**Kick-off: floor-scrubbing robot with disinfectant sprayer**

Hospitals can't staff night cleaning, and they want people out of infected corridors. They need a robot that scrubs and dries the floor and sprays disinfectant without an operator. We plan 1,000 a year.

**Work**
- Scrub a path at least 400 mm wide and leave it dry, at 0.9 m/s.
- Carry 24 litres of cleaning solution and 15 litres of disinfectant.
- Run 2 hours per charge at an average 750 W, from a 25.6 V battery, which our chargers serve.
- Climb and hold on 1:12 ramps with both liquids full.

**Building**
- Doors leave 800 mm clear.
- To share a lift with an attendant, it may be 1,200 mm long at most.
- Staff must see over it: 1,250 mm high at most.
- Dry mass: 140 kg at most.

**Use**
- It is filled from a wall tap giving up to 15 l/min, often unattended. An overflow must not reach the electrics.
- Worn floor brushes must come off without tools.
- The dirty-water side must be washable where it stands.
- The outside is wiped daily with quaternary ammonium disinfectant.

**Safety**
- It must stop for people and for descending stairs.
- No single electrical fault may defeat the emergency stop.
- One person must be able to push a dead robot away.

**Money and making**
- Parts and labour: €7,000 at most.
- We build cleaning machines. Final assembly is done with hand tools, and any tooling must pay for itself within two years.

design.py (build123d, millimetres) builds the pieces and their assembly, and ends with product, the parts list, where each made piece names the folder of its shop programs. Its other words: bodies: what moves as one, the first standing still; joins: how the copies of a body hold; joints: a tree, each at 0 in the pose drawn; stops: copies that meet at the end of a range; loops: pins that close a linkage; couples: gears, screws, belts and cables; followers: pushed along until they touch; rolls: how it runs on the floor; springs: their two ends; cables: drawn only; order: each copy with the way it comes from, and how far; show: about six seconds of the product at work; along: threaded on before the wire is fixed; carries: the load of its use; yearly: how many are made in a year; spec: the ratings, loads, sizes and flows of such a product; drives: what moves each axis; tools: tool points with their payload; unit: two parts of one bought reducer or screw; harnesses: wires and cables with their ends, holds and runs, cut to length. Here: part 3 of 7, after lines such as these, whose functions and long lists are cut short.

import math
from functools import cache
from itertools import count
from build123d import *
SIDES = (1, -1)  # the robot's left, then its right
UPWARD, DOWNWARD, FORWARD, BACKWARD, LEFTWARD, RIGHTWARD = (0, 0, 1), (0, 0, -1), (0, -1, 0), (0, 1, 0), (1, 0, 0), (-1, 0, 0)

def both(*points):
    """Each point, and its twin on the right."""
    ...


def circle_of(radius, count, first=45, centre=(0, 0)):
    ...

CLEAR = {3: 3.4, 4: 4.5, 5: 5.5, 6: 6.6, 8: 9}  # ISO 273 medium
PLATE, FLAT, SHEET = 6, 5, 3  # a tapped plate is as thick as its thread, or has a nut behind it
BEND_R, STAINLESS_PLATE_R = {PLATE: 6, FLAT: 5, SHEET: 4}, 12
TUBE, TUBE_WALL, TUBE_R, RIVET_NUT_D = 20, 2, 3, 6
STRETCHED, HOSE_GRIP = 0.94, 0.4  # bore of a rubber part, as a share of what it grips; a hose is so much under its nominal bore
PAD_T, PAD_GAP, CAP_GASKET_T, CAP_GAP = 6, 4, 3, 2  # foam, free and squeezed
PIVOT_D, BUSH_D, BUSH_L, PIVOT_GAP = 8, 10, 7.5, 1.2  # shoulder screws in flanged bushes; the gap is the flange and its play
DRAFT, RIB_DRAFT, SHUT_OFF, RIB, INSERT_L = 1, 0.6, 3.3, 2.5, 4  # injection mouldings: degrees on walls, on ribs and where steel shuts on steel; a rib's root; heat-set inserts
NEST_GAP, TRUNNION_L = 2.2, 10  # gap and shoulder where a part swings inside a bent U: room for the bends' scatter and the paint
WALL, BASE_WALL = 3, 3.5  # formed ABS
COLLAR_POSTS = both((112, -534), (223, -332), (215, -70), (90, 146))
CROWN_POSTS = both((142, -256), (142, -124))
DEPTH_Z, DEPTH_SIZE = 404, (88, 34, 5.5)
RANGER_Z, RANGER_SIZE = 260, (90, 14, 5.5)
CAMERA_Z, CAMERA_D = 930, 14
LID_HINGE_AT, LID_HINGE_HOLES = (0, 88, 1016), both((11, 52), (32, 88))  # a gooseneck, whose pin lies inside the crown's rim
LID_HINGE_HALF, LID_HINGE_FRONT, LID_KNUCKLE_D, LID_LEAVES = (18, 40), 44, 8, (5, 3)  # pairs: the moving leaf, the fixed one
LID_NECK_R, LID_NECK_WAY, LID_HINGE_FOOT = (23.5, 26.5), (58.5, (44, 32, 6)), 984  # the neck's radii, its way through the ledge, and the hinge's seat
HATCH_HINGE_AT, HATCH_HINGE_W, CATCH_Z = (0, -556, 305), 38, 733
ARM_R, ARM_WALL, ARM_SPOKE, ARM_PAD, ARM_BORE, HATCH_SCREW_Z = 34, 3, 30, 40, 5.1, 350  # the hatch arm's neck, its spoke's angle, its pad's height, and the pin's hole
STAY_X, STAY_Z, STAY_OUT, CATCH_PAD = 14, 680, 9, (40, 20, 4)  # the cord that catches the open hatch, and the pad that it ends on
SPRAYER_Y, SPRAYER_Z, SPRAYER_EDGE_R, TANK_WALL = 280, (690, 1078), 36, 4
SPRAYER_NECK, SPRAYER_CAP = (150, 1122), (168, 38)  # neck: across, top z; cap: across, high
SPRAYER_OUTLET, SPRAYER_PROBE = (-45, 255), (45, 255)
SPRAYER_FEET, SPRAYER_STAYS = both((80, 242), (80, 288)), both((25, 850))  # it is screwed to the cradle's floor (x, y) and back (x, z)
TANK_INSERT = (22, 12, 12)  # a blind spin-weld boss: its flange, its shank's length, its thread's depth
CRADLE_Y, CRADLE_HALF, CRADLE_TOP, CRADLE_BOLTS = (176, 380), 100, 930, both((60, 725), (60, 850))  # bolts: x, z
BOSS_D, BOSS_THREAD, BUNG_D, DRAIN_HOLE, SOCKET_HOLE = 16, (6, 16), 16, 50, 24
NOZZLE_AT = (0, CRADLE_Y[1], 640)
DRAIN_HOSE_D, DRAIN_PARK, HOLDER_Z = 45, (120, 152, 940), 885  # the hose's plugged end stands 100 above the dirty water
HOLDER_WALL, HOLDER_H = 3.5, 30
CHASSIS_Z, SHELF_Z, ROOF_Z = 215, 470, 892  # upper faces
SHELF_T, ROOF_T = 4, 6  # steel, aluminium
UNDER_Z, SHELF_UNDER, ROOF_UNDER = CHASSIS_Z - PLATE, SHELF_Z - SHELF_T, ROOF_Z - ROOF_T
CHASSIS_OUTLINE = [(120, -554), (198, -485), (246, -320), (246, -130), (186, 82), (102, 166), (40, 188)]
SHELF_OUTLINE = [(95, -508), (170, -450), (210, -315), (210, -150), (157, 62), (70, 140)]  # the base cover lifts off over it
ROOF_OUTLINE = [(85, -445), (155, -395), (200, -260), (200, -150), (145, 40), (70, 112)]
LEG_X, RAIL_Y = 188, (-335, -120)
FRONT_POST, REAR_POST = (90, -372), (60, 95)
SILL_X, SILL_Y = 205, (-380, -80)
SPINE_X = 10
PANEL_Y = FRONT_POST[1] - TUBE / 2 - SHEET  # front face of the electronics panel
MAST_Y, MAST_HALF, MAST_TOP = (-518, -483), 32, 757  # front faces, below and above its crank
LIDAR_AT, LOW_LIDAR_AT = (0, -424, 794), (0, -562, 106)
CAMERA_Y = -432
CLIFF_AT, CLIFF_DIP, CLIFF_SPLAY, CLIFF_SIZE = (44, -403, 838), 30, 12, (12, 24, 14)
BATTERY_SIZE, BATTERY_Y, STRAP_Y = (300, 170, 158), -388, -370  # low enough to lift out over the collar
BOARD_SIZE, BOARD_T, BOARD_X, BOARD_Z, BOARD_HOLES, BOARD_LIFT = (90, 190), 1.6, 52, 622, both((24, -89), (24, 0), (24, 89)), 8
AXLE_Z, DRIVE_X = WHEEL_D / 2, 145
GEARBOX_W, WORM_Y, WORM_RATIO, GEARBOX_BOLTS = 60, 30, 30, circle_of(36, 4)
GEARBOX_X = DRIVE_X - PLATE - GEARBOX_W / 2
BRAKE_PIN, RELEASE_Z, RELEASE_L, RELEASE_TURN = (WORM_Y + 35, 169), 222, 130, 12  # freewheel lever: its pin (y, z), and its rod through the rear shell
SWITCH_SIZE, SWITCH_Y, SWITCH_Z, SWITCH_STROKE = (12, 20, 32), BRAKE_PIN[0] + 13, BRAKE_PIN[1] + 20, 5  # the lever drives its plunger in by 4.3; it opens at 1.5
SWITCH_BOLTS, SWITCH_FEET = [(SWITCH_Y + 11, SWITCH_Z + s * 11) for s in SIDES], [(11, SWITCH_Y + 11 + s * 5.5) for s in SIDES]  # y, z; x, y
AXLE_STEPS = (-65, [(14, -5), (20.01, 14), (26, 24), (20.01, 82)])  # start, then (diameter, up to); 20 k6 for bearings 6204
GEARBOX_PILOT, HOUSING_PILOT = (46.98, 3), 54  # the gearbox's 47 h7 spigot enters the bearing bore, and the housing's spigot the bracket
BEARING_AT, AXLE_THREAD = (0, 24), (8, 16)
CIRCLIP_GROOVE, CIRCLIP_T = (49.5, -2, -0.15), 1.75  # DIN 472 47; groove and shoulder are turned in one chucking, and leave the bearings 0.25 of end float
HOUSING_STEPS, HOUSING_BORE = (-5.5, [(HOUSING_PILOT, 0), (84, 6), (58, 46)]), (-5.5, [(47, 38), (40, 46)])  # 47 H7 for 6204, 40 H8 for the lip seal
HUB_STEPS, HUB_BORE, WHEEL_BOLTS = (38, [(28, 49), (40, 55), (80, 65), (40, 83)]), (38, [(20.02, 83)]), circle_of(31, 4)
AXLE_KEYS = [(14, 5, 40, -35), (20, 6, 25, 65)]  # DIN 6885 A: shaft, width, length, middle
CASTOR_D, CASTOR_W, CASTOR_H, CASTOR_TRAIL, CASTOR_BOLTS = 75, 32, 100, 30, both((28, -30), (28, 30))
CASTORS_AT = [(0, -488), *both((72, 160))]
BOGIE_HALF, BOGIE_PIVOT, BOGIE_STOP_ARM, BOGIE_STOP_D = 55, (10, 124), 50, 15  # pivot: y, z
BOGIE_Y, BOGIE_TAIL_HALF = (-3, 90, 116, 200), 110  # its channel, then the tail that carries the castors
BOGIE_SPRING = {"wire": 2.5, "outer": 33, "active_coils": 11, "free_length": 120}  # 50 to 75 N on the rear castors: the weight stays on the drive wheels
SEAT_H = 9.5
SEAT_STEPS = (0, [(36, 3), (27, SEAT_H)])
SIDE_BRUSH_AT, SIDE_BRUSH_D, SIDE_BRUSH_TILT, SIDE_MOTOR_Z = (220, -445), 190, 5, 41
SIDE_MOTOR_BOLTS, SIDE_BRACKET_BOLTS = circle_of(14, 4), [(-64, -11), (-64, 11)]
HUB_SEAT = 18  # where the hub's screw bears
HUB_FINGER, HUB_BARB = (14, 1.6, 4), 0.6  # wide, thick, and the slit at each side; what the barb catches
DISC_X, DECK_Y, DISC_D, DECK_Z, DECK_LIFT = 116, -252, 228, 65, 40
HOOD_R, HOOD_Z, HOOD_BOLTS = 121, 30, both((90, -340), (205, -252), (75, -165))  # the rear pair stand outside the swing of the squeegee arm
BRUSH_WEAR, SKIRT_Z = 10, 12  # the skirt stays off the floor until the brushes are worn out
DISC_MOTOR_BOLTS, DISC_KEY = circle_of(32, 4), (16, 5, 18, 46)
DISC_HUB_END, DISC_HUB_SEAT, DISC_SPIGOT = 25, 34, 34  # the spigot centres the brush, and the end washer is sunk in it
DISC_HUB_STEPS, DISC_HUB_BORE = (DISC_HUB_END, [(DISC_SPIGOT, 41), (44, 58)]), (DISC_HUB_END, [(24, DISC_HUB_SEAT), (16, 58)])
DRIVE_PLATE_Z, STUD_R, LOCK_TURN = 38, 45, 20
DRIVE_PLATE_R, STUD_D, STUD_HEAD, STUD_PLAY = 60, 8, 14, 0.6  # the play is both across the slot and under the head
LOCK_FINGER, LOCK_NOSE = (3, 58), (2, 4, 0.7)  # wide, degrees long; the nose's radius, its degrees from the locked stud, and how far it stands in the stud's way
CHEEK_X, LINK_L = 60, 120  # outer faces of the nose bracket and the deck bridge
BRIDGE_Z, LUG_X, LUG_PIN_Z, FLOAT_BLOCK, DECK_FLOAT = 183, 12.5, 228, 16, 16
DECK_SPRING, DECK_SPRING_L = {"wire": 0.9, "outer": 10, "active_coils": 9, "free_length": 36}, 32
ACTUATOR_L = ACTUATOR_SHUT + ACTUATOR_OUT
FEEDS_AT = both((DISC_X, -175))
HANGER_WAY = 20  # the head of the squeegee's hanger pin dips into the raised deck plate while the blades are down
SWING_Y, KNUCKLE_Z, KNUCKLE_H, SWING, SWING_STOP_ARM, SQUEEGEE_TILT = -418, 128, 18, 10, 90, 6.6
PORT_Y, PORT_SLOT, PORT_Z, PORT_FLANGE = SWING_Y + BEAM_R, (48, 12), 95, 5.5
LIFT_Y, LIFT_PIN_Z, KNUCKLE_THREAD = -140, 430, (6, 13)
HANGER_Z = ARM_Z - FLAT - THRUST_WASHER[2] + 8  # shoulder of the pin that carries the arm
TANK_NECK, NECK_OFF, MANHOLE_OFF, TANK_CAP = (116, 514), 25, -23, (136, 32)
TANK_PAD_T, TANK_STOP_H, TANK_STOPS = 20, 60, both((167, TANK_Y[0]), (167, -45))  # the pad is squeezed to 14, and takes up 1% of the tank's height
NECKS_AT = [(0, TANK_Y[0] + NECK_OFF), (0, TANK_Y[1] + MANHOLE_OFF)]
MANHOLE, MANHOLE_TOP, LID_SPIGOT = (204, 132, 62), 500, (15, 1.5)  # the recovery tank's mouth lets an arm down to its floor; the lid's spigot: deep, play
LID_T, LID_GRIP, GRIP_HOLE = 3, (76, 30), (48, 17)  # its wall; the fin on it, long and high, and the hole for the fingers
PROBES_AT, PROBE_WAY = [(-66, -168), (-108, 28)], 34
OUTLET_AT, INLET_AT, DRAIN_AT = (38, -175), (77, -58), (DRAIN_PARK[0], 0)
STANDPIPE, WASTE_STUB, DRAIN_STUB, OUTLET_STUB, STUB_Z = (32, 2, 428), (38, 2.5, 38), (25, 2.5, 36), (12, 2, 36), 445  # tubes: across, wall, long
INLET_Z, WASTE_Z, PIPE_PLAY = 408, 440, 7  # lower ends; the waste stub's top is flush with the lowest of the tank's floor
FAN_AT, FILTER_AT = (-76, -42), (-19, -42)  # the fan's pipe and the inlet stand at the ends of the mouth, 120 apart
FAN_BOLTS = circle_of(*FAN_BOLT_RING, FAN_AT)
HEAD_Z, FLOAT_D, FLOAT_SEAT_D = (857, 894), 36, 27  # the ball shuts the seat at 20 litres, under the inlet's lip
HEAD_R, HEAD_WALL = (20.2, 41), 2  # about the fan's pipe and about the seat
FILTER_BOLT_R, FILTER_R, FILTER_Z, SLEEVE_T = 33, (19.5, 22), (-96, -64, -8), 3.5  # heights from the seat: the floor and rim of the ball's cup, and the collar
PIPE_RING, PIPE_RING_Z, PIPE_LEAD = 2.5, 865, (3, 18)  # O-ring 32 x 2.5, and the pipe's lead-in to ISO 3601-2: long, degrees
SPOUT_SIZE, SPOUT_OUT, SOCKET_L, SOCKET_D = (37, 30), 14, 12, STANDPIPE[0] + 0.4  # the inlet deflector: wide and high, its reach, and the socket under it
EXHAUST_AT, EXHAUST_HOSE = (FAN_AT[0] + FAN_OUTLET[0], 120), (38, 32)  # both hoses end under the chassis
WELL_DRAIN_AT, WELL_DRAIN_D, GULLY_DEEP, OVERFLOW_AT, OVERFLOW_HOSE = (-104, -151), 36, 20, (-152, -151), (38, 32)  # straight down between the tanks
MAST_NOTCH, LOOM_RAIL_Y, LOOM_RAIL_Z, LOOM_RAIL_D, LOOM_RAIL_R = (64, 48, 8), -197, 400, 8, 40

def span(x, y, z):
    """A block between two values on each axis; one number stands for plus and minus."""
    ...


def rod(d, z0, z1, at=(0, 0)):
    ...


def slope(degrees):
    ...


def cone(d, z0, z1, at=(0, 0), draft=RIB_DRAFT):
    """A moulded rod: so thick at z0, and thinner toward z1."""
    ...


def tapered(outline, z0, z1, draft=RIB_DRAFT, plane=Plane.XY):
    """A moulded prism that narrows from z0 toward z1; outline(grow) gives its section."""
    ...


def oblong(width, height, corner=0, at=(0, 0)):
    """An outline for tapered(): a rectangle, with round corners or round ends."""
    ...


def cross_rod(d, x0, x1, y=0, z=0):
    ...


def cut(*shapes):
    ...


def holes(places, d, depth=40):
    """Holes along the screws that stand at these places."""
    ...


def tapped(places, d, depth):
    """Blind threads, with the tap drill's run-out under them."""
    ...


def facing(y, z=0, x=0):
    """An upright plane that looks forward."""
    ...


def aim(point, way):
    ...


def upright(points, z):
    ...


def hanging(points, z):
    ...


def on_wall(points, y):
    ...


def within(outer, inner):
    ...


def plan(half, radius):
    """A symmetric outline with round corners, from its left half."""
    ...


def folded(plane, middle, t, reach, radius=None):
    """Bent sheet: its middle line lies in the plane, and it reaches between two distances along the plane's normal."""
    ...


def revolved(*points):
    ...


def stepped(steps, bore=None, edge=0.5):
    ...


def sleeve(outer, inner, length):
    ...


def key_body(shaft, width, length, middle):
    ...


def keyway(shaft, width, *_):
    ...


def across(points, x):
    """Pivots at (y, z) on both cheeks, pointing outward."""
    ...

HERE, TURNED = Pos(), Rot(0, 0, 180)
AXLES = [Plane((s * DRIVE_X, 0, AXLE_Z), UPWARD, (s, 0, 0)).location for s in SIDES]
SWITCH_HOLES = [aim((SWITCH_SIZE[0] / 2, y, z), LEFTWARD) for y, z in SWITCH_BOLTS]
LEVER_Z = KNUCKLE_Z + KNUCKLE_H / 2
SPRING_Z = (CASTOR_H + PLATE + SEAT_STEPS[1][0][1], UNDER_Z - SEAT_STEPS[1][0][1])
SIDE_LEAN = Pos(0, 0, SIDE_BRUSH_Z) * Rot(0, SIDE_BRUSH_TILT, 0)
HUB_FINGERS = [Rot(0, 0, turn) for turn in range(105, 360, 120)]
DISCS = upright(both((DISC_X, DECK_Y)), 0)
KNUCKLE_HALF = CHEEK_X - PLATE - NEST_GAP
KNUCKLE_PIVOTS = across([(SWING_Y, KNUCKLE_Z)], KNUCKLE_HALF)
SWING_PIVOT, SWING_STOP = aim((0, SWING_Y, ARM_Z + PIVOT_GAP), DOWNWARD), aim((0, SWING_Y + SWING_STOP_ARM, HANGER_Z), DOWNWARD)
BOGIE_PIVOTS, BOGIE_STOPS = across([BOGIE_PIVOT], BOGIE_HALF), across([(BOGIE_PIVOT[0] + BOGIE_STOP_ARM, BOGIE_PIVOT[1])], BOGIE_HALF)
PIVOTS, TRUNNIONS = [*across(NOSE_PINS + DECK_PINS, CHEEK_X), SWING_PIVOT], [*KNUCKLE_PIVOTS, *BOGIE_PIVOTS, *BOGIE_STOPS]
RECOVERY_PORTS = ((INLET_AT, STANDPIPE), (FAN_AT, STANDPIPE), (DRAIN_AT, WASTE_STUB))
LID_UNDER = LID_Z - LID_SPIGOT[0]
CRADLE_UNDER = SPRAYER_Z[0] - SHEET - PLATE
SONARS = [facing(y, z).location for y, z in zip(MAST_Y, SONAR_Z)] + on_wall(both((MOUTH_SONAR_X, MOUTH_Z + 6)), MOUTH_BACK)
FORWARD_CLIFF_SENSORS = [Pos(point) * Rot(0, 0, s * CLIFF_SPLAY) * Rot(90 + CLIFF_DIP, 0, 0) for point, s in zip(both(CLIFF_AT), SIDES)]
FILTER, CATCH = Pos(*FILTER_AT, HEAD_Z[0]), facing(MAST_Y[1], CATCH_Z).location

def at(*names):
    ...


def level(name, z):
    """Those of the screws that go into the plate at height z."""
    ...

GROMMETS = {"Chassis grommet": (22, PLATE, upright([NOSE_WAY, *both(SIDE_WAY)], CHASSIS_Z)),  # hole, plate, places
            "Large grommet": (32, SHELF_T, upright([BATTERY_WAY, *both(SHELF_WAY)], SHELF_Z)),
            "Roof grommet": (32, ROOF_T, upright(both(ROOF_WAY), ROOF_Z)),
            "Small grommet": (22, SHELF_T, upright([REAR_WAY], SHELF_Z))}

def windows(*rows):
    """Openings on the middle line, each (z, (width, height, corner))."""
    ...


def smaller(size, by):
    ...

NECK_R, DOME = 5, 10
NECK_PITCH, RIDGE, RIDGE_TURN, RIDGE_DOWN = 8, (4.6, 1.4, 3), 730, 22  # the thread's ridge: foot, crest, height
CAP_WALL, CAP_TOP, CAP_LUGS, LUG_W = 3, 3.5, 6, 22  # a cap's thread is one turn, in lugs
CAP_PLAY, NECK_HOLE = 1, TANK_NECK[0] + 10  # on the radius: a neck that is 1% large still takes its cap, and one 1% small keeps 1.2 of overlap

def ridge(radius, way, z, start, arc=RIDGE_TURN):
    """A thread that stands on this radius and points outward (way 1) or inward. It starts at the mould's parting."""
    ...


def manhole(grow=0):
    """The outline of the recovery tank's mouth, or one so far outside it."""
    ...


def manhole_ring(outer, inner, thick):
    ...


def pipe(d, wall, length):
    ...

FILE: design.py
def make_standpipe():
    d, wall, length = STANDPIPE
    long, angle = PIPE_LEAD
    return revolved((d / 2 - wall, 0), (d / 2, 0), (d / 2, length - long), (d / 2 - long * slope(angle), length), (d / 2 - wall, length))


def make_drain_stub():
    return pipe(*DRAIN_STUB)


def make_waste_stub():
    return pipe(*WASTE_STUB)


def make_outlet_stub():
    return pipe(*OUTLET_STUB)


def cap(neck, d, height, flutes):
    """A fluted cap; its ceiling lies at z = 0."""
    with BuildPart() as lid:
        add(rod(d, 4 - height, 4))
        fillet(lid.edges().sort_by(Axis.Z)[-1], 3)
        cut(rod(neck, -height, 0))
        chamfer(lid.edges().group_by(Axis.Z)[0].sort_by(SortBy.RADIUS)[0], 1)
        cut(*[rod(10, -height, 5, point) for point in circle_of(d / 2 + 3, flutes, 5)])
    return lid.part


def cap_bore(neck):
    return neck + 2 * (RIDGE[2] + CAP_PLAY)


def lug_height():
    """Where a cap's thread starts: it bears under the neck's."""
    foot, crest, high = RIDGE
    return -RIDGE_DOWN - (foot + crest) / 2 + CAP_PLAY * (foot - crest) / 2 / high - 0.05


def lug_places(start):
    return [Pos(0, 0, lug_height() + NECK_PITCH * k / CAP_LUGS) * Rot(0, 0, start + 360 * k / CAP_LUGS) for k in range(CAP_LUGS)]


def lug_wedge(neck):
    chord = math.sqrt(neck ** 2 - LUG_W ** 2) / 2 + CAP_PLAY
    return Rot(0, 0, 180 / CAP_LUGS) * tapered(oblong(20, LUG_W, 0, (chord + 10, 0)), -5, 40, -SHUT_OFF)


def lug_windows(neck, start):  # slots in place of an unscrewing core
    """A blade of the mould forms each lug's upper flank, outside the line of the seal."""
    z = NECK_PITCH / CAP_LUGS / 2 + 0.1
    blade = cone(cap_bore(neck) + 0.4, z, z + 30, draft=-RIB_DRAFT) & lug_wedge(neck)
    return [place * blade for place in lug_places(start)]


def screw_cap(neck, size, ribs, start):
    """A ribbed cap; its ceiling lies at z = 0."""
    (d, height), bore = size, cap_bore(neck)
    hem = CAP_TOP - height
    lug = ridge(bore / 2, -1, 0, 0, 360 / CAP_LUGS) & lug_wedge(neck)
    with BuildPart() as lid:
        add(cone(bore + 2 * CAP_WALL + 0.4, hem, CAP_TOP))
        fillet(lid.edges().sort_by(Axis.Z)[-1], 2)
        add([cone(d, hem, hem + CAP_WALL), *[cone(4, hem, 0, point) for point in circle_of(bore / 2 + CAP_WALL - 0.2, ribs, 5)]])
        cut(cone(bore + 0.4, hem, 0))
        cut(*lug_windows(neck, start))
        with Locations(*lug_places(start)):
            add(lug)
    return lid.part


def cap_gasket(neck):
    """It is pushed past the lugs, and grips the cap's bore."""
    return sleeve(cap_bore(neck) + 1, neck - 14, CAP_GASKET_T)


def make_sprayer_gasket():
    return cap_gasket(SPRAYER_NECK[0])


def make_tank_gasket():
    return cap_gasket(TANK_NECK[0])


def make_recovery_gasket():
    """It is stretched over the lid's spigot."""
    return manhole_ring(3, -TANK_WALL - LID_SPIGOT[1] - 1, CAP_GASKET_T)


def make_sprayer_cap():
    return screw_cap(SPRAYER_NECK[0], SPRAYER_CAP, 24, 0)


def make_drain_cap():
    return cap(STRETCHED * DRAIN_STUB[0], 46, 20, 8)


def make_filler_cap():
    with BuildPart() as lid:
        add(screw_cap(TANK_NECK[0], TANK_CAP, 24, 90))
        cut(rod(2.5, -1, 5))  # breather
    return lid.part


def lid_dish(inset=0):
    deep, play = LID_SPIGOT
    with BuildPart() as dish:
        add(tapered(lambda grow: manhole(grow - TANK_WALL - play - inset), LID_T, inset - deep, DRAFT))
        fillet(dish.edges().group_by(Axis.Z)[0], LID_T + 1.5 - inset)
    return dish.part


def fin(long, z0, z1, at=(0, 0)):
    """An upright grip along y, with round upper corners."""
    with BuildPart() as grip:
        add(tapered(oblong(RIB + 0.5, long, 0, at), z0, z1))
        fillet(grip.edges().filter_by(Axis.X).group_by(Axis.Z)[-1], 10)
    return grip.part


def lid_grip_hole():
    return tapered(oblong(*GRIP_HOLE, GRIP_HOLE[1] / 2, (0, LID_GRIP[1] / 2)), -2, 2, -RIB_DRAFT, Plane.YZ)


def make_recovery_lid():
    """Drops into the mouth. The fan's vacuum draws it onto its gasket with 200 N, and the shut top panel keeps it in by its grip."""
    floor = LID_T - LID_SPIGOT[0]
    with BuildPart() as lid:
        add([tapered(lambda grow: manhole(4 + grow), LID_T, 0), lid_dish()])
        cut(lid_dish(LID_T))
        add([fin(LID_GRIP[0], floor, LID_GRIP[1]), tapered(oblong(MANHOLE[0] - 15, RIB), floor, 0)])
        cut(lid_grip_hole())
    return lid.part


def spout(inset=0):
    """The deflector's hood: round at the back, and drawn from its middle both ways."""
    (wide, high), side = SPOUT_SIZE, Plane.YZ
    section = oblong(wide - 2 * inset, high - 2 * inset, 0, (0, high / 2))
    with BuildPart() as hood:
        add(rod(wide - 2 * inset, 0, high))
        add(tapered(oblong(2 * wide, high - 2 * inset, 0, (0, high / 2)), 0, -wide, plane=side), mode=Mode.INTERSECT)
        add(tapered(section, 0, wide, -RIB_DRAFT, side) if inset else tapered(section, 0, SPOUT_OUT, plane=side))
    return hood.part


def make_inlet_deflector():
    """Turns the dirty water against the tank's side wall, away from the filter. Its shoe lies against the mouth's wall, and the lid keeps it on by its handle."""
    d, wall, length = STANDPIPE
    top = LID_UNDER - 5 - INLET_Z - length
    with BuildPart() as hood:
        add(span(RIB / 2, 16, (SPOUT_SIZE[1] - 1, top)))
        fillet(hood.edges().filter_by(Axis.X).group_by(Axis.Z)[-1], 10)
        add([spout(), rod(SOCKET_D + 4, -SOCKET_L, 2)])
        add([tapered(oblong(*size, 0, (0, z)), 0, reach, plane=Plane.YZ) for size, z, reach in (((24, RIB), 56, 17), ((RIB, 50), 54, 10))])  # shoe and rib
        cut(spout(RIB), cone(SOCKET_D + 0.2, -SOCKET_L, 0), cone(d - 2 * wall, 0, 5), cross_rod(22, -5, 5, 0, top - 16))
    return hood.part


def head_outline(grow=0):
    """An egg about the fan's pipe and the seat."""
    (small, large), apart = (r + grow for r in HEAD_R), FILTER_AT[0] - FAN_AT[0]
    flank = Vector(0, 1).rotate(Axis.Z, math.degrees(math.asin((large - small) / apart)))
    (a, b), (c, d) = ([Vector(centre) + Vector(flank.X, s * flank.Y) * r for s in SIDES] for centre, r in ((FAN_AT, small), (FILTER_AT, large)))
    with BuildSketch() as outline:
        with BuildLine():
            ThreePointArc(a, Vector(FAN_AT) - (small, 0), b)
            Line(b, d)
            ThreePointArc(d, Vector(FILTER_AT) + (large, 0), c)
            Line(c, a)
        make_face()
    return outline.sketch


def head_body(inset=0):
    return tapered(lambda grow: head_outline(grow - inset), HEAD_Z[0] + inset, HEAD_Z[1], -RIB_DRAFT)


def make_filter_head():
    """A duct from the float's seat to the fan's standpipe. It plugs onto the pipe in plain sight."""
    low, gland, seat = HEAD_Z[0], STANDPIPE[0] + 1.6 * PIPE_RING, FLOAT_SEAT_D / 2
    with BuildPart() as head:
        add(head_body())
        cut(head_body(HEAD_WALL))
        add([cone(gland + 3.6, low, PIPE_RING_Z + 4, FAN_AT), *[FILTER * cone(6, 0, 9, point) for point in circle_of(FILTER_BOLT_R, 3, 0)]])
        cut(cone(SOCKET_D + 0.2, low, PIPE_RING_Z, FAN_AT), cone(SOCKET_D + 2.6, low, low + 2.5, FAN_AT, 30))
        cut(cone(gland, PIPE_RING_Z - 1.7, PIPE_RING_Z + 4, FAN_AT, -RIB_DRAFT))
        cut(FILTER * revolved((0, 0), (seat + 1, 0), (seat, 1.2), (seat, 3), (0, 3)))
        holes(at("Filter screw"), 2.3, 10.5)
    return head.part


def filter_grip_hole():
    return aim((*FILTER_AT, LID_UNDER - 26), LEFTWARD) * cone(26, -2, 2, draft=-RIB_DRAFT)


def make_filter_cover():
    """Its three legs stand on the standpipe, and their toes keep the O-ring in. The lid keeps the whole filter down by its grip."""
    top, (d, wall, length) = HEAD_Z[1], STANDPIPE
    with BuildPart() as cover:
        add([tapered(lambda grow: head_outline(grow + 0.4), top, top + RIB), fin(44, top + RIB, LID_UNDER - 5, FILTER_AT)])
        cut(filter_grip_hole())
        legs = [tapered(oblong(4, RIB, 0, (d / 2 - 0.1, 0)), top, STUB_Z + length), tapered(oblong(1.3, 2, 0, (d / 2 + 0.95, 0)), STUB_Z + length, PIPE_RING_Z + 1.7)]
        with Locations(FAN_AT):
            with PolarLocations(0, 3, 60):
                add(legs)
    return cover.part


def keyholes(radius, shank, head, catch):
    """Three twist-lock slots; the studs lie at their narrow ends, behind a catch so high."""
    with BuildSketch() as slots:
        for turn in range(0, 360, 120):
            SlotArc(Edge.make_circle(radius, start_angle=turn, end_angle=turn + LOCK_TURN), shank)
        with Locations(*circle_of(radius, 3, LOCK_TURN)):
            Circle(head / 2)
        with Locations(*circle_of(radius + shank / 2 + 2 - catch, 3, 4)):
            Circle(2, mode=Mode.SUBTRACT)
    return slots.sketch


def cage_radius(z):
    """Of the cone on which the cage's bars end, and its sleeve lies."""
    return FILTER_R[1] + (z - FILTER_Z[1]) * slope(SHUT_OFF)


def make_filter_cage():
    """Twists onto three screws, flat against the filter head. The ball rests in a shut cup, out of the draught, until the water lifts it between the bars to its seat."""
    (floor, rim, collar), (inner, outer), flange = FILTER_Z, FILTER_R, FILTER_BOLT_R + 5.5
    mouth, lean = cage_radius(collar), (rim - floor) * slope(RIB_DRAFT)
    with BuildPart() as bar:
        add(revolved((inner + lean, rim), (outer, rim), (mouth, collar), (mouth + 1, collar), (mouth + 1, -1), (inner + 1.2, -1)))
        add(tapered(oblong(20, RIB + 0.5, 0, (outer, 0)), rim, 0), mode=Mode.INTERSECT)
    with BuildPart() as cage:
        add(revolved((2, floor - 2), (outer - 1.5, floor - 2), (outer - lean, floor - 1), (outer, rim), (inner + lean, rim), (inner, floor + 1), (inner - 1, floor), (2, floor)))
        with PolarLocations(0, 6):
            add(bar.part)
        add(revolved((mouth, collar), (mouth + 2, collar), (mouth + 2.1, -3), (flange, -3), (flange, 0), (mouth + 0.1, 0)))
        extrude(keyholes(FILTER_BOLT_R, 3.3, 6.2, 0.6), -3, mode=Mode.SUBTRACT)
    return cage.part


def make_filter_sleeve():
    """As it is stretched over the cage. All air passes it."""
    rows = [(FILTER_R[1] - 0.5, FILTER_Z[1] - 8), *[(cage_radius(z) - 0.5, z) for z in FILTER_Z[1:]]]
    return revolved(*[(r + SLEEVE_T, z) for r, z in rows], *reversed(rows))


# ======== Frame: laser-cut plate and square tube, welded and powder coated

def tube(length):
    with BuildPart() as bar:
        with BuildSketch():
            RectangleRounded(TUBE, TUBE, TUBE_R)
            RectangleRounded(*smaller((TUBE, TUBE, TUBE_R), TUBE_WALL), mode=Mode.SUBTRACT)
        extrude(amount=length)
    return bar.part


def make_leg():
    return tube(SHELF_UNDER - CHASSIS_Z)


def make_cross_rail():
    return tube(2 * LEG_X - TUBE)


def make_sill():
    return tube(SILL_Y[1] - SILL_Y[0])


def make_tank_stop():
    return tube(TANK_STOP_H)


def make_rear_post():
    return tube(ROOF_UNDER - SHELF_Z)


def make_front_post():
    with BuildPart() as post:
        add(make_rear_post())
        holes(within([Pos(*FRONT_POST, SHELF_Z).inverse()], at("Panel screw")), RIVET_NUT_D, TUBE / 2)
    return post.part


def make_rear_rail():
    with BuildPart() as rail:
        add(span(REAR_POST[0] - TUBE / 2, (REAR_POST[1] - 10, REAR_POST[1] + 10), (SHELF_UNDER - 12, SHELF_UNDER)))
        holes(level("Frame screw", SHELF_Z), 8)
    return rail.part


def make_loom_rail():
    with BuildPart() as rail:
        with BuildLine(Plane.XY.offset(LOOM_RAIL_Z)):
            start = RAIL_Y[0] + TUBE / 2
            FilletPolyline((LEG_X, start), (LEG_X, LOOM_RAIL_Y), (-LEG_X, LOOM_RAIL_Y), (-LEG_X, start), radius=LOOM_RAIL_R)
        with BuildSketch(facing(start, LOOM_RAIL_Z, LEG_X)):
            Circle(LOOM_RAIL_D / 2)
        sweep()
    return rail.part


def cable_ways():
    for d, t, places in GROMMETS.values():
        holes(places, d, t)


def make_chassis():
    with BuildPart() as chassis:
        with BuildSketch(Plane.XY.offset(UNDER_Z)):
            add(plan(CHASSIS_OUTLINE, 30))
            with Locations((0, DECK_Y)):  # disc motors and deck bridge
                RectangleRounded(2 * DISC_X + 94, 94, 40, mode=Mode.SUBTRACT)
            with Locations(*both((GEARBOX_X, WORM_Y))):  # wheel motors
                RectangleRounded(68, 68, 6, mode=Mode.SUBTRACT)
            with Locations(*both((GEARBOX_X, BRAKE_PIN[0]))):  # their freewheel levers
                RectangleRounded(26, 16, 3, mode=Mode.SUBTRACT)
            with Locations((0, PORT_Y)):  # suction hose
                SlotOverall(120, 70, mode=Mode.SUBTRACT)
            with Locations((0, LIFT_Y), *FEEDS_AT):  # lift cable and water hoses
                Circle(15, mode=Mode.SUBTRACT)
            for point, (d, _) in ((EXHAUST_AT, EXHAUST_HOSE), (OVERFLOW_AT, OVERFLOW_HOSE)):
                with Locations(point):
                    Circle(d / 2 + 1, mode=Mode.SUBTRACT)
        extrude(amount=PLATE)
        cable_ways()
        holes(at("Drive bracket screw", "Hanger screw"), CLEAR[6])
        holes(at("Nose screw", "Strap screw"), 6)
        holes(at("Side bracket screw") + at("Seat screw")[2:5] + upright(COLLAR_POSTS, CHASSIS_Z), 5)
        holes(level("Unit screw", CHASSIS_Z) + at("Switch bracket screw"), 4)
        holes(level("Sensor screw", UNDER_Z) + level("Mast screw", CHASSIS_Z), 3)
    return chassis.part


def make_shelf():
    with BuildPart() as shelf:
        with BuildSketch(Plane.XY.offset(SHELF_Z)):
            add(plan(SHELF_OUTLINE, 30))
            for point, (d, *_) in ((OUTLET_AT, OUTLET_STUB), *RECOVERY_PORTS):
                with Locations(point):
                    Circle(d / 2 + PIPE_PLAY, mode=Mode.SUBTRACT)  # posts and stops hold the tanks, never their pipes
            with Locations(OVERFLOW_AT):
                Circle(OVERFLOW_HOSE[0] / 2 + 1, mode=Mode.SUBTRACT)
            with Locations((0, SHELF_OUTLINE[0][1])):
                RectangleRounded(*MAST_NOTCH, mode=Mode.SUBTRACT)
        extrude(amount=-SHELF_T)
        cable_ways()
        holes(level("Frame screw", SHELF_Z), CLEAR[8])
        holes(upright(FAN_BOLTS, SHELF_Z) + level("Unit screw", SHELF_Z) + level("Block screw", SHELF_Z), 4)
    return shelf.part

def make_roof_plate():
    with BuildPart() as roof:
        with BuildSketch(Plane.XY.offset(ROOF_Z)):
            add(plan(ROOF_OUTLINE, 30))
            with Locations(NECKS_AT[0]):
                Circle(NECK_HOLE / 2, mode=Mode.SUBTRACT)
            with Locations(NECKS_AT[1]):
                RectangleRounded(*smaller(MANHOLE, -NECK_R), mode=Mode.SUBTRACT)
            with Locations(OVERFLOW_AT):
                Circle(OVERFLOW_HOSE[0] / 2 + 1, mode=Mode.SUBTRACT)
            with Locations(*PROBES_AT):
                Circle(PROBE_WAY / 2, mode=Mode.SUBTRACT)
        extrude(amount=-ROOF_T)
        cable_ways()
        holes(level("Frame screw", ROOF_Z), CLEAR[8])
        holes(upright(CROWN_POSTS, ROOF_Z) + at("Lid bracket screw"), 5)
        holes(level("Unit screw", ROOF_Z) + level("Block screw", ROOF_Z), 4)
        holes(level("Sensor bracket screw", ROOF_Z), 3)
    return roof.part


def make_tank_pad():
    return sleeve(145, TANK_NECK[0] + 2 * NECK_R + 1, TANK_PAD_T)


def make_recovery_pad():
    return manhole_ring(14.5, NECK_R + 0.5, TANK_PAD_T)


def make_spine():
    """Joins the cross rails, and carries both lift actuators."""
    front, rear, top, deck_pin = RAIL_Y[0] + TUBE / 2, RAIL_Y[1] - TUBE / 2, SHELF_UNDER - 3, LUG_PIN_Z + ACTUATOR_L
    low = top - TUBE + 3
    with BuildPart() as spine:
        with BuildSketch(Plane.YZ.offset(SPINE_X)):
            Polygon((front, low), (front + 35, low), (DECK_Y - 16, deck_pin - 14), (rear, LIFT_PIN_Z - 14), (rear, top), (front, top), align=None)
        extrude(amount=PLATE)
        cut(cross_rod(6, 0, 30, DECK_Y, deck_pin), cross_rod(8.5, 0, 30, LIFT_Y, LIFT_PIN_Z))
    return spine.part


def make_cradle_boss():
    with BuildPart() as boss:
        add(rod(BOSS_D, REAR_POST[1] + TUBE / 2 - CRADLE_Y[0], 0))
        tapped([HERE], *BOSS_THREAD)
    return boss.part


def make_cradle():
    half = PLATE / 2
    front, rear, floor = CRADLE_Y[0] + half, CRADLE_Y[1] - half, CRADLE_UNDER + half
    with BuildPart() as cradle:
        add(folded(Plane.YZ, [(front, CRADLE_TOP), (front, floor), (rear, floor), (rear, NOZZLE_AT[2] - 20)], PLATE, (-CRADLE_HALF, CRADLE_HALF), STAINLESS_PLATE_R))
        ends = cradle.edges().filter_by(Axis.Y).group_by(Axis.Z)
        fillet(ends[0] + ends[-1], 35)
        extrude(facing(CRADLE_Y[0] + PLATE) * windows((788, (140, 80, 20)), (891, (130, 42, 20))), 10, mode=Mode.SUBTRACT)
        holes(at("Cradle screw"), CLEAR[6], 10)
        holes(at("Sprayer screw"), CLEAR[6], 10)  # room for the tank's shrinkage
        holes(at("Holder screw"), 4)
        holes(level("Sensor screw", CRADLE_UNDER), 3, 12)
        holes(at("Pump screw"), 4)
        holes(upright([SPRAYER_OUTLET], SPRAYER_Z[0]), 26, 12)
        holes(upright([SPRAYER_PROBE], SPRAYER_Z[0]), PROBE_WAY, 12)
        holes([aim(NOZZLE_AT, BACKWARD)], 13.5, PLATE)  # G1/4
    return cradle.part


def make_cradle_mat():
    with BuildPart() as mat:
        with BuildSketch(Plane((0, SPRAYER_Y, SPRAYER_Z[0]))):
            RectangleRounded(2 * CRADLE_HALF, 116, 10)
        extrude(amount=-SHEET)
        holes(upright(SPRAYER_FEET, SPRAYER_Z[0]), TANK_INSERT[0] + 2)
        holes(upright([SPRAYER_OUTLET], SPRAYER_Z[0]), 26)
        holes(upright([SPRAYER_PROBE], SPRAYER_Z[0]), PROBE_WAY)
    return mat.part


def make_hose_holder():
    """The drain hose snaps in from the side."""
    x, y, _ = DRAIN_PARK
    bore, back = DRAIN_HOSE_D / 2 - 0.3, CRADLE_Y[0] - y
    with BuildPart() as holder:
        with BuildSketch(Plane((x, y, HOLDER_Z))) as section:
            Circle(bore + HOLDER_WALL)
            with Locations((0, back)):
                Rectangle(49, HOLDER_WALL, align=Align.MAX)
            fillet(section.vertices().sort_by_distance((-bore, back - HOLDER_WALL, 0))[0], 1)
            Circle(bore, mode=Mode.SUBTRACT)
            Polygon((0, -16), (30, -23), (30, 23), (0, 16), align=None, mode=Mode.SUBTRACT)
        extrude(amount=HOLDER_H / 2, both=True, taper=RIB_DRAFT)
        holes(at("Holder screw"), CLEAR[4])
    return holder.part


def make_battery_tray():
    half, low = (BATTERY_SIZE[1] + SHEET) / 2 + 0.5, CHASSIS_Z + SHEET / 2
    front, back = BATTERY_Y - half, BATTERY_Y + half
    with BuildPart() as tray:
        add(folded(Plane.YZ, [(front, low + 28), (front, low), (back, low), (back, low + 28)], SHEET, (-120, 120)))
        holes(at("Nose screw"), 10)
    return tray.part


def make_battery_strap():
    x, low, high = BATTERY_SIZE[0] / 2 + SHEET / 2 + 0.5, CHASSIS_Z + SHEET / 2, CHASSIS_Z + BATTERY_SIZE[2] + PAD_GAP + 1.5 * SHEET
    with BuildPart() as strap:
        add(folded(facing(STRAP_Y), [(-x - 33, low), (-x, low), (-x, high), (x, high), (x, low), (x + 33, low)], SHEET, (-20, 20)))
        holes(at("Strap screw"), CLEAR[6])
    return strap.part


def make_battery_pad():
    with BuildPart() as pad:
        with BuildSketch():
            RectangleRounded(BATTERY_SIZE[0] - 20, 30, 4)
        extrude(amount=PAD_T)
    return pad.part


def make_electronics_panel():
    with BuildPart() as panel:
        extrude(facing(PANEL_Y) * windows((676, (204, 388, 8))), -SHEET)
        holes(at("Panel screw"), CLEAR[4])
        holes(at("Mast screw")[2:] + at("Sensor bracket screw")[:2] + at("Board screw", "Saddle screw"), 3)
    return panel.part


def make_sensor_mast():
    half = SHEET / 2
    low, high, foot, top, back = MAST_Y[0] + half, MAST_Y[1] + half, CHASSIS_Z + half, MAST_TOP - half, PANEL_Y - half
    with BuildPart() as mast:
        add(folded(Plane.YZ, [(low - 28, foot), (low, foot), (low, 560), (high, 660), (high, top), (back, top), (back, top + 28)], SHEET, (-MAST_HALF, MAST_HALF)))
        holes(at("Mast screw") + on_wall([(STAY_X, STAY_Z)], MAST_Y[1]), CLEAR[3], 5)
        holes(at("Sensor bracket screw")[4:] + at("Sensor screw")[:10], 3, 10)
        holes(SONARS[:2] + on_wall([(0, DEPTH_Z), (0, RANGER_Z)], MAST_Y[0]), 20, 5)
        holes([CATCH], 12.5, 5)
    return mast.part


def make_hinge_bracket():
    _, y, z = HATCH_HINGE_AT
    x, back = HATCH_HINGE_W / 2 + 0.5 + SHEET / 2, MAST_Y[0] - SHEET / 2
    with BuildPart() as bracket:
        add(folded(Plane.XY, [(-x, y - 7), (-x, back), (x, back), (x, y - 7)], SHEET, (z - 14, z + 8)))
        cut(cross_rod(ARM_BORE, -30, 30, y, z))
        holes(at("Sensor bracket screw")[4:], CLEAR[3])
    return bracket.part


def make_lid_bracket():
    """Leads the moment of the top panel's hinge past the crown into the roof plate."""
    web, top, foot, half = LID_HINGE_AT[1] - 20, LID_HINGE_FOOT - FLAT / 2, ROOF_Z + FLAT / 2, LID_HINGE_HALF[1]
    with BuildPart() as bracket:
        add(folded(Plane.YZ, [(web + 32, top), (web, top), (web, foot), (web - 32, foot)], FLAT, (-half, half)))
        holes(at("Hinge screw")[2:], 4)
        holes(at("Lid bracket screw"), CLEAR[5])
    return bracket.part


def make_lidar_bracket():
    back, floor = PANEL_Y - SHEET / 2, LIDAR_AT[2] - SHEET / 2
    with BuildPart() as bracket:
        add(folded(Plane.YZ, [(LIDAR_AT[1] - 10, floor), (back, floor), (back, floor + 26)], SHEET, (-50, 50)))
        cut(*[span((s * 24, s * 60), (-450, -401), 900) for s in SIDES])
        holes(at("Sensor bracket screw")[:2], CLEAR[3])
        holes(at("Lidar screw")[:2], CLEAR[3])
    return bracket.part


def make_cliff_saddle():
    """Hangs behind the upper lidar; its splayed cheeks aim the forward cliff sensors through the lidar's window."""
    cheek, back = (FORWARD_CLIFF_SENSORS[0] * Pos(-(CLIFF_SIZE[0] + SHEET) / 2, 0)).position, PANEL_Y - SHEET / 2
    half = [(cheek.X + (cheek.Y - y) * slope(CLIFF_SPLAY), y) for y in (back, back - 26)]
    with BuildPart() as saddle:
        add(folded(Plane.XY, [(-x, y) for x, y in reversed(half)] + half, SHEET, (CLIFF_AT[2] - 13, CLIFF_AT[2] + 14)))
        holes(at("Cliff screw"), 3, 20)
        holes(at("Saddle screw"), CLEAR[3])
    return saddle.part


def make_camera_bracket():
    face, foot = CAMERA_Y + SHEET / 2, ROOF_Z + SHEET / 2
    with BuildPart() as bracket:
        add(folded(Plane.YZ, [(face + 30, foot), (face, foot), (face, CAMERA_Z + 18)], SHEET, (-23, 23)))
        holes(at("Sensor bracket screw")[2:4], CLEAR[3])
        holes(at("Sensor screw")[4:6], 3)
        holes(on_wall([(0, CAMERA_Z)], CAMERA_Y), 20)
    return bracket.part


def board():
    with BuildPart() as laminate:
        with BuildSketch():
            Rectangle(*BOARD_SIZE)
            with Locations(*BOARD_HOLES):
                Circle(1.6, mode=Mode.SUBTRACT)
        extrude(amount=BOARD_T)
    return laminate.part


def make_power_board():
    return board()


def make_control_board():
    return board()


# ======== Running gear

def make_drive_bracket():
    web, top = DRIVE_X - PLATE / 2, UNDER_Z - PLATE / 2
    with BuildPart() as bracket:
        add(folded(Plane.XZ, [(web, AXLE_Z - 44), (web, top), (DRIVE_X + 40, top)], PLATE, (-55, 55)))
        fillet(bracket.edges().filter_by(Axis.X).group_by(Axis.Z)[0], 30)
        holes(AXLES[:1], HOUSING_PILOT + 0.3)
        holes(at("Gearbox screw")[:4], CLEAR[6])
        holes(at("Drive bracket screw"), 6)
    return bracket.part


def make_switch_bracket():
    web, foot = -(SWITCH_SIZE[0] + SHEET) / 2, CHASSIS_Z - AXLE_Z + SHEET / 2
    with BuildPart() as bracket:
        add(folded(facing(SWITCH_Y), [(web, SWITCH_Z + SWITCH_SIZE[2] / 2), (web, foot), (web + 27, foot)], SHEET, (-22, 0)))
        holes(SWITCH_HOLES, 3)
        holes(upright(SWITCH_FEET, foot + SHEET / 2), CLEAR[4])
    return bracket.part


def make_axle():
    with BuildPart() as axle:
        add(stepped(AXLE_STEPS))
        cut(*[key_body(*key) for key in AXLE_KEYS])
        tapped([Pos(0, 0, AXLE_STEPS[1][-1][1])], *AXLE_THREAD)
    return axle.part


def make_bearing_housing():
    with BuildPart() as housing:
        add(stepped(HOUSING_STEPS, HOUSING_BORE))
        cut(rod(*CIRCLIP_GROOVE))
        holes(upright(GEARBOX_BOLTS, 6), CLEAR[6])
    return housing.part


def make_wheel_hub():
    with BuildPart() as hub:
        add(stepped(HUB_STEPS, HUB_BORE))
        cut(keyway(*AXLE_KEYS[1]))
        holes(upright(WHEEL_BOLTS, 65), 6)
    return hub.part


def make_nose_bracket():
    """Stands on the front castor, and tows the deck and the squeegee from its cheeks."""
    x, top, floor = CHEEK_X - PLATE / 2, UNDER_Z - PLATE / 2, CASTOR_H + PLATE / 2
    front, heel = CASTORS_AT[0][1] - 40, CASTORS_AT[0][1] + 39
    with BuildPart() as bracket:
        add(folded(facing(front), [(-x - 39, top), (-x, top), (-x, floor), (x, floor), (x, top), (x + 39, top)], PLATE, (-163, 0)))
        cut(span(70, (heel, 0), (0, CASTOR_H + 13)))
        with BuildSketch(Plane((0, front - 20, CASTOR_H))):  # tongue for the lower lidar
            RectangleRounded(52, 60, 10)
        extrude(amount=PLATE)
        holes(at("Nose screw"), CLEAR[6])
        holes(at("Castor screw")[:4] + PIVOTS[:4], 6, 10)
        holes(across([(SWING_Y, KNUCKLE_Z)], CHEEK_X), BUSH_D, 10)
        holes(at("Lidar screw")[2:], CLEAR[3], 10)
    return bracket.part


def make_bogie():
    x, floor, top = BOGIE_HALF - PLATE / 2, CASTOR_H + PLATE / 2, BOGIE_PIVOT[1] + 11
    front, waist, tail, rear = BOGIE_Y
    neck = BOGIE_HALF - PLATE - BEND_R[PLATE]
    with BuildPart() as bogie:
        add(folded(facing(waist), [(-x, top), (-x, floor), (x, floor), (x, top)], PLATE, (0, waist - front)))
        with BuildSketch(Plane.XY.offset(CASTOR_H)) as plate:
            Polygon((0, waist), (neck - PLATE, waist), (neck - PLATE, waist + PLATE), (neck + 20, tail), (BOGIE_TAIL_HALF, tail), (BOGIE_TAIL_HALF, rear), (0, rear),
                    align=None)
            mirror(about=Plane.YZ)
            fillet(plate.vertices().filter_by(lambda v: abs(v.X) > BOGIE_TAIL_HALF - 1), 8)
        extrude(amount=PLATE)
        holes(at("Castor screw")[4:] + BOGIE_PIVOTS + BOGIE_STOPS, 6, 25)
        holes(at("Seat screw")[:2], 5)
    return bogie.part


def make_bogie_hanger():
    x, top, low = BOGIE_HALF + NEST_GAP + PLATE / 2, UNDER_Z - PLATE / 2, BOGIE_PIVOT[1] - 16
    y, z = BOGIE_PIVOT
    with BuildPart() as hanger:
        add(folded(facing(y + BOGIE_STOP_ARM / 2), [(-x, low), (-x, top), (x, top), (x, low)], PLATE, (-43, 41)))
        cut(cross_rod(BUSH_D, -150, 150, y, z), cross_rod(BOGIE_STOP_D, -150, 150, y + BOGIE_STOP_ARM, z + (BOGIE_STOP_D - PIVOT_D) / 2))
        holes(at("Hanger screw"), 6)
    return hanger.part


def make_spring_seat():
    """A cored spigot centres the spring."""
    (flange, t), (spigot, _) = SEAT_STEPS[1]
    with BuildPart() as seat:
        add([cone(flange, 0, t), cone(spigot, t, SEAT_H)])
        chamfer(seat.edges().sort_by(Axis.Z)[-1], 0.5)
        fillet(seat.edges().filter_by(GeomType.CIRCLE).sort_by_distance((0, 0, t))[0], 0.5)
        cut(*[cone(6.4, SEAT_H, t - 1, point, DRAFT) for point in circle_of(8.1, 6)])
        fillet(seat.edges(Select.LAST).filter_by(GeomType.CIRCLE).group_by(Axis.Z)[0], 1.2)
        cut(cone(CLEAR[5], 0, SEAT_H, draft=-DRAFT))
    return seat.part


def coil(spring, length):
    return sleeve(spring["outer"], spring["outer"] - 2 * spring["wire"], length)


def make_bogie_spring():
    return coil(BOGIE_SPRING, SPRING_Z[1] - SPRING_Z[0])


# ======== Side brushes

def make_side_bracket():
    toe, heel = ((SIDE_LEAN * Pos(x, 0, SIDE_MOTOR_Z - PLATE / 2)).position for x in (22, -46))
    top = UNDER_Z - PLATE / 2
    with BuildPart() as bracket:
        add(folded(Plane.XZ, [(toe.X, toe.Z), (heel.X, heel.Z), (heel.X, top), (-74, top)], PLATE, (-21, 21)))
        cut(SIDE_LEAN * rod(18.2, 20, 50))
        holes(within([SIDE_LEAN], upright(SIDE_MOTOR_BOLTS, SIDE_MOTOR_Z)), CLEAR[3])
        holes(upright(SIDE_BRACKET_BOLTS, UNDER_Z), CLEAR[5], 8)
    return bracket.part


def flatted(z0, z1):
    """An 8 mm motor shaft, 7 across its flat."""
    return rod(8, z0, z1) - span((3, 6), 6, (z0, z0 + 15))


def finger_wedge():
    return tapered(oblong(20, HUB_FINGER[0] - 1, 0, (28, 0)), 13, 34, -SHUT_OFF)


def barb_windows():
    """Blades of the mould form the fingers' outsides, from the hub's top down to the barbs."""
    crest, low = 28.1 + HUB_BARB, 17 - HUB_BARB
    with BuildPart() as blade:
        add(revolved((28, 17.1), (crest, low), (crest + 0.5, low), (crest + 0.5 + 17 * slope(SHUT_OFF), 33), (27.8, 33)))
        add(finger_wedge(), mode=Mode.INTERSECT)
    return [place * blade.part for place in HUB_FINGERS]


def make_side_hub():
    """Three slit fingers hold the brush ring: some 30 N push it on, and 55 N pull it off over the barbs' sloping backs."""
    wide, thick, slit = HUB_FINGER
    with BuildPart() as finger:
        add(revolved((28.2 - thick, 14), (27.5, 14), (28.05 + HUB_BARB, 16.2), (28.05 + HUB_BARB, 27), (28 - thick, 27)))
        add(finger_wedge(), mode=Mode.INTERSECT)
    with BuildPart() as bore:  # for an 8 mm shaft, 7 across its flat
        add(cone(8.05, SIDE_MOTOR_Z - 20, 33, draft=-RIB_DRAFT))
        cut(tapered(oblong(4, 12, 0, (5.03, 0)), SIDE_MOTOR_Z - 20, 33))
    with BuildPart() as hub:
        add(revolved((2.25, HUB_SEAT), (6.2, HUB_SEAT), (6.4, 29.5), (25.5, 29.5), (25.7, 14), (27.4, 14), (27.85, 15), (28, 27), (36, 27), (35.95, 29.5), (28.5, 29.5),
                     (26.5, 32), (2.1, 32)))
        cut(*[place * tapered(oblong(10, wide + 2 * slit, 0, (25, 0)), 27, 0, -RIB_DRAFT) for place in HUB_FINGERS])
        add([place * finger.part for place in HUB_FINGERS])
        add([cone(3, 27, 17, point) for point in circle_of(28.2, 3)])  # drive the brush ring
        cut(bore.part, *barb_windows())
    return hub.part


def make_side_bristles():
    tip = SIDE_BRUSH_D / 2
    with BuildPart() as brush:
        add(revolved((28.1, 17), (36, 17), (tip, 0), (tip, 6), (36, 27), (28.1, 27)))  # as the floor bends them; free bristles hang 6 lower
        cut(*[rod(3.3, 16, 28, point) for point in circle_of(28.2, 3)])
        with BuildSketch():  # partings between the tufts
            with PolarLocations(0, 30, 6):
                Polygon((42, -0.4), (tip + 1, -1.6), (tip + 1, 1.6), (42, 0.4), align=None)
        extrude(amount=30, mode=Mode.SUBTRACT)
    return brush.part


# ======== Scrub deck

def deck_holes(motor, hood, feed):
    holes(within(DISCS, [Pos(0, 0, DECK_Z)]), 24, 10)
    holes(within(DISCS, upright(DISC_MOTOR_BOLTS, DECK_Z)), motor, 10)
    holes(at("Hood screw"), hood)
    holes(upright(FEEDS_AT, DECK_Z), feed, 10)


def make_deck_plate():
    with BuildPart() as deck:
        with BuildSketch(Plane((0, DECK_Y, DECK_Z))):
            SlotCenterToCenter(2 * DISC_X, 2 * HOOD_R - 20)
        extrude(amount=-SHEET)
        deck_holes(CLEAR[6], 3, 8)
        holes(upright([(0, SWING_Y + SWING_STOP_ARM)], DECK_Z), HANGER_WAY)
    return deck.part


def hood_body(inset=0):
    low, top = HOOD_Z - 6, DECK_Z - SHEET - inset
    with BuildPart() as body:
        with BuildSketch(Plane((0, DECK_Y, low))):
            SlotCenterToCenter(2 * DISC_X, 2 * (HOOD_R - inset))
        extrude(amount=top - low, taper=3)
        fillet(body.edges().group_by(Axis.Z)[-1], 7 - inset)
    return body.part


def make_deck_hood():
    with BuildPart() as hood:
        add(hood_body())
        split(bisect_by=Plane.XY.offset(HOOD_Z))
        cut(hood_body(WALL))
        deck_holes(13, CLEAR[3], 20)
    return hood.part


def deck_ring(inner, outer, z):
    with BuildPart() as strip:
        with BuildSketch(Plane((0, DECK_Y, z[0]))):
            SlotCenterToCenter(2 * DISC_X, 2 * outer)
            SlotCenterToCenter(2 * DISC_X, 2 * inner, mode=Mode.SUBTRACT)
        extrude(amount=z[1] - z[0])
    return strip.part


def make_splash_skirt():
    """It is stretched 12 over the hood's rim, and a band holds it there."""
    with BuildPart() as strip:
        add(deck_ring(HOOD_R - 2, HOOD_R + 1.5, (SKIRT_Z, HOOD_Z + 12)))
        cut(hood_body(0.3) & span(300, 400, (HOOD_Z, DECK_Z)))
    return strip.part


def make_skirt_band():
    with BuildPart() as band:
        add([deck_ring(HOOD_R + 1.2, HOOD_R + 1.8, (HOOD_Z + 2, HOOD_Z + 11)), cross_rod(9, -12, 12, DECK_Y - HOOD_R - 5.8, HOOD_Z + 6.5)])
    return band.part


def make_deck_bridge():
    x, top = CHEEK_X - PLATE / 2, BRIDGE_Z - PLATE / 2
    with BuildPart() as bridge:
        add(folded(facing(DECK_Y), [(-x, DECK_Z), (-x, top), (x, top), (x, DECK_Z)], PLATE, (-25, 25), STAINLESS_PLATE_R))
        holes(PIVOTS[4:8], 6, 10)
    return bridge.part


def make_deck_lug():
    """The deck hangs on the float block at the top of the window; a spring on the tongue below presses the brushes down."""
    half, x = FLOAT_BLOCK / 2, (LUG_X, LUG_X + FLAT)
    with BuildPart() as lug:
        add(span(x, 17, (BRIDGE_Z - LUG_PIN_Z, half + 9)))
        fillet(lug.edges().filter_by(Axis.X).group_by(Axis.Z)[-1], 8)
        cut(span(x, half + 0.1, (-half - DECK_SPRING_L, half)))
        add(span(x, 2.5, (-half - DECK_SPRING_L, -half - DECK_SPRING_L + 12)))
        add([span(x, (s * 6.5, s * 10), (-half - DECK_SPRING_L, -half - DECK_FLOAT)) for s in SIDES])
    return lug.part


def make_float_block():
    """Its flange is shut in between the actuator's eye and the lug."""
    shoulder = LUG_X - 0.5
    with BuildPart() as block:
        add([tapered(oblong(wide, FLOAT_BLOCK, 1), shoulder, end, plane=Plane.YZ) for wide, end in ((FLOAT_BLOCK, LUG_X + FLAT), (FLOAT_BLOCK + 8, SPINE_X))])
        cut(cross_rod(PIVOT_D + 0.2, 0, 30), *[cross_rod(2.5, shoulder, 30, *point) for point in circle_of(7.2, 4)])
    return block.part


def make_deck_link():
    with BuildPart() as link:
        with BuildSketch(Plane.YZ):
            SlotCenterPoint((LINK_L / 2, 0), (LINK_L, 0), 22)
            with Locations((0, 0), (LINK_L, 0)):
                Circle(BUSH_D / 2, mode=Mode.SUBTRACT)
        extrude(amount=FLAT / 2, both=True)
    return link.part


def make_disc_hub():
    with BuildPart() as hub:
        add(stepped(DISC_HUB_STEPS, DISC_HUB_BORE))
        cut(keyway(*DISC_KEY))
    return hub.part


def make_drive_plate():
    """Three bayonet slots. The rim beside each is slit into a spring finger, which the stud bends aside with 12 N: under 1 N m locks or frees the brush."""
    (wide, arc), (nose, ahead, catch) = LOCK_FINGER, LOCK_NOSE
    slit_r, nose_r = DRIVE_PLATE_R - 1.5 * wide, STUD_R + STUD_D / 2 + nose - catch
    with BuildSketch() as bayonet:  # its nose lies on the x axis
        entry = Vector(STUD_R, 0).rotate(Axis.Z, LOCK_TURN - ahead)
        SlotArc(Edge.make_circle(STUD_R, start_angle=-ahead, end_angle=LOCK_TURN - ahead), STUD_D + STUD_PLAY)
        SlotArc(Edge.make_circle(slit_r, start_angle=-arc, end_angle=-ahead), wide)
        Polygon((STUD_R, -nose - wide), (slit_r, -nose - wide), (slit_r, 0), (1.5 * STUD_R, 0), entry * 1.5, entry, align=None)
        with Locations(entry):
            Circle(STUD_HEAD / 2 + 1.5)
        SlotCenterPoint((DRIVE_PLATE_R, 0), (nose_r, 0), 2 * nose, mode=Mode.SUBTRACT)
    with BuildPart() as plate:
        with BuildSketch(Plane.XY.offset(DRIVE_PLATE_Z)):
            Circle(DRIVE_PLATE_R)
            Circle(DISC_SPIGOT / 2 + 0.1, mode=Mode.SUBTRACT)
            with PolarLocations(0, 3, 90 + ahead):
                add(bayonet.sketch, mode=Mode.SUBTRACT)
        extrude(amount=SHEET)
    return plate.part


def make_disc_brush():
    bore, neck, head = DISC_SPIGOT / 2 + 0.2, DRIVE_PLATE_Z + SHEET + STUD_PLAY, STUD_HEAD / 2
    stud = revolved((0, DRIVE_PLATE_Z), (STUD_D / 2, DRIVE_PLATE_Z), (STUD_D / 2, neck), (head, neck), (head, neck + 2), (head - 2, neck + 4), (0, neck + 4))
    with BuildPart() as brush:
        add(revolved((bore, 24), (DISC_D / 2, 24), (DISC_D / 2, DRIVE_PLATE_Z), (25, DRIVE_PLATE_Z), (bore, 31)))  # its cone finds the hub's spigot
        with BuildSketch():  # rings of tufts
            for radius in (DISC_D / 2, 92, 70):
                Circle(radius)
                Circle(radius - 15, mode=Mode.SUBTRACT)
            with PolarLocations(85, 18):
                Rectangle(70, 4, mode=Mode.SUBTRACT)
        extrude(amount=24)
        cut(revolved((68, 38), (68, 30), (82, 30), (82, 38)),
            *[rod(6, 20, 40, point) for point in circle_of(79, 18, 0)])  # a gutter leads the water between the tufts
        with PolarLocations(STUD_R, 3, 90):
            add(stud)
    return brush.part


# ======== Squeegee

def make_knuckle():
    with BuildPart() as knuckle:
        add(span(KNUCKLE_HALF, (SWING_Y - 30, SWING_Y + 10), (KNUCKLE_Z - KNUCKLE_H / 2, KNUCKLE_Z + KNUCKLE_H / 2)))
        tapped(KNUCKLE_PIVOTS, *KNUCKLE_THREAD)
        holes([SWING_PIVOT, *at("Lever screw")], 6)
        holes(at("Spring post"), 4)
    return knuckle.part


def make_lift_lever():
    """The cable lifts its tail and the spring presses it down; its boss and hanger pin pass both on to the arm."""
    with BuildPart() as lever:
        extrude(Plane((0, SWING_Y, LEVER_Z)) * plan([(26, -30), (26, 14), (13, 50), (13, 195), (20, 225), (20, 250), (10, LIFT_Y - SWING_Y + 10)], 6), PLATE)
        holes(at("Seat screw")[5:], 5)
        holes(at("Lever screw"), CLEAR[6])
        holes(hanging([(0, LIFT_Y)], LEVER_Z), 5.5)
    return lever.part


def make_hanger_boss():
    return sleeve(BOSS_D, 6, LEVER_Z - HANGER_Z)


def port_slot(grow=0):
    with BuildSketch(Plane((0, PORT_Y, 0))) as slot:
        RectangleRounded(*smaller((*PORT_SLOT, 5), -grow))
    return slot.sketch
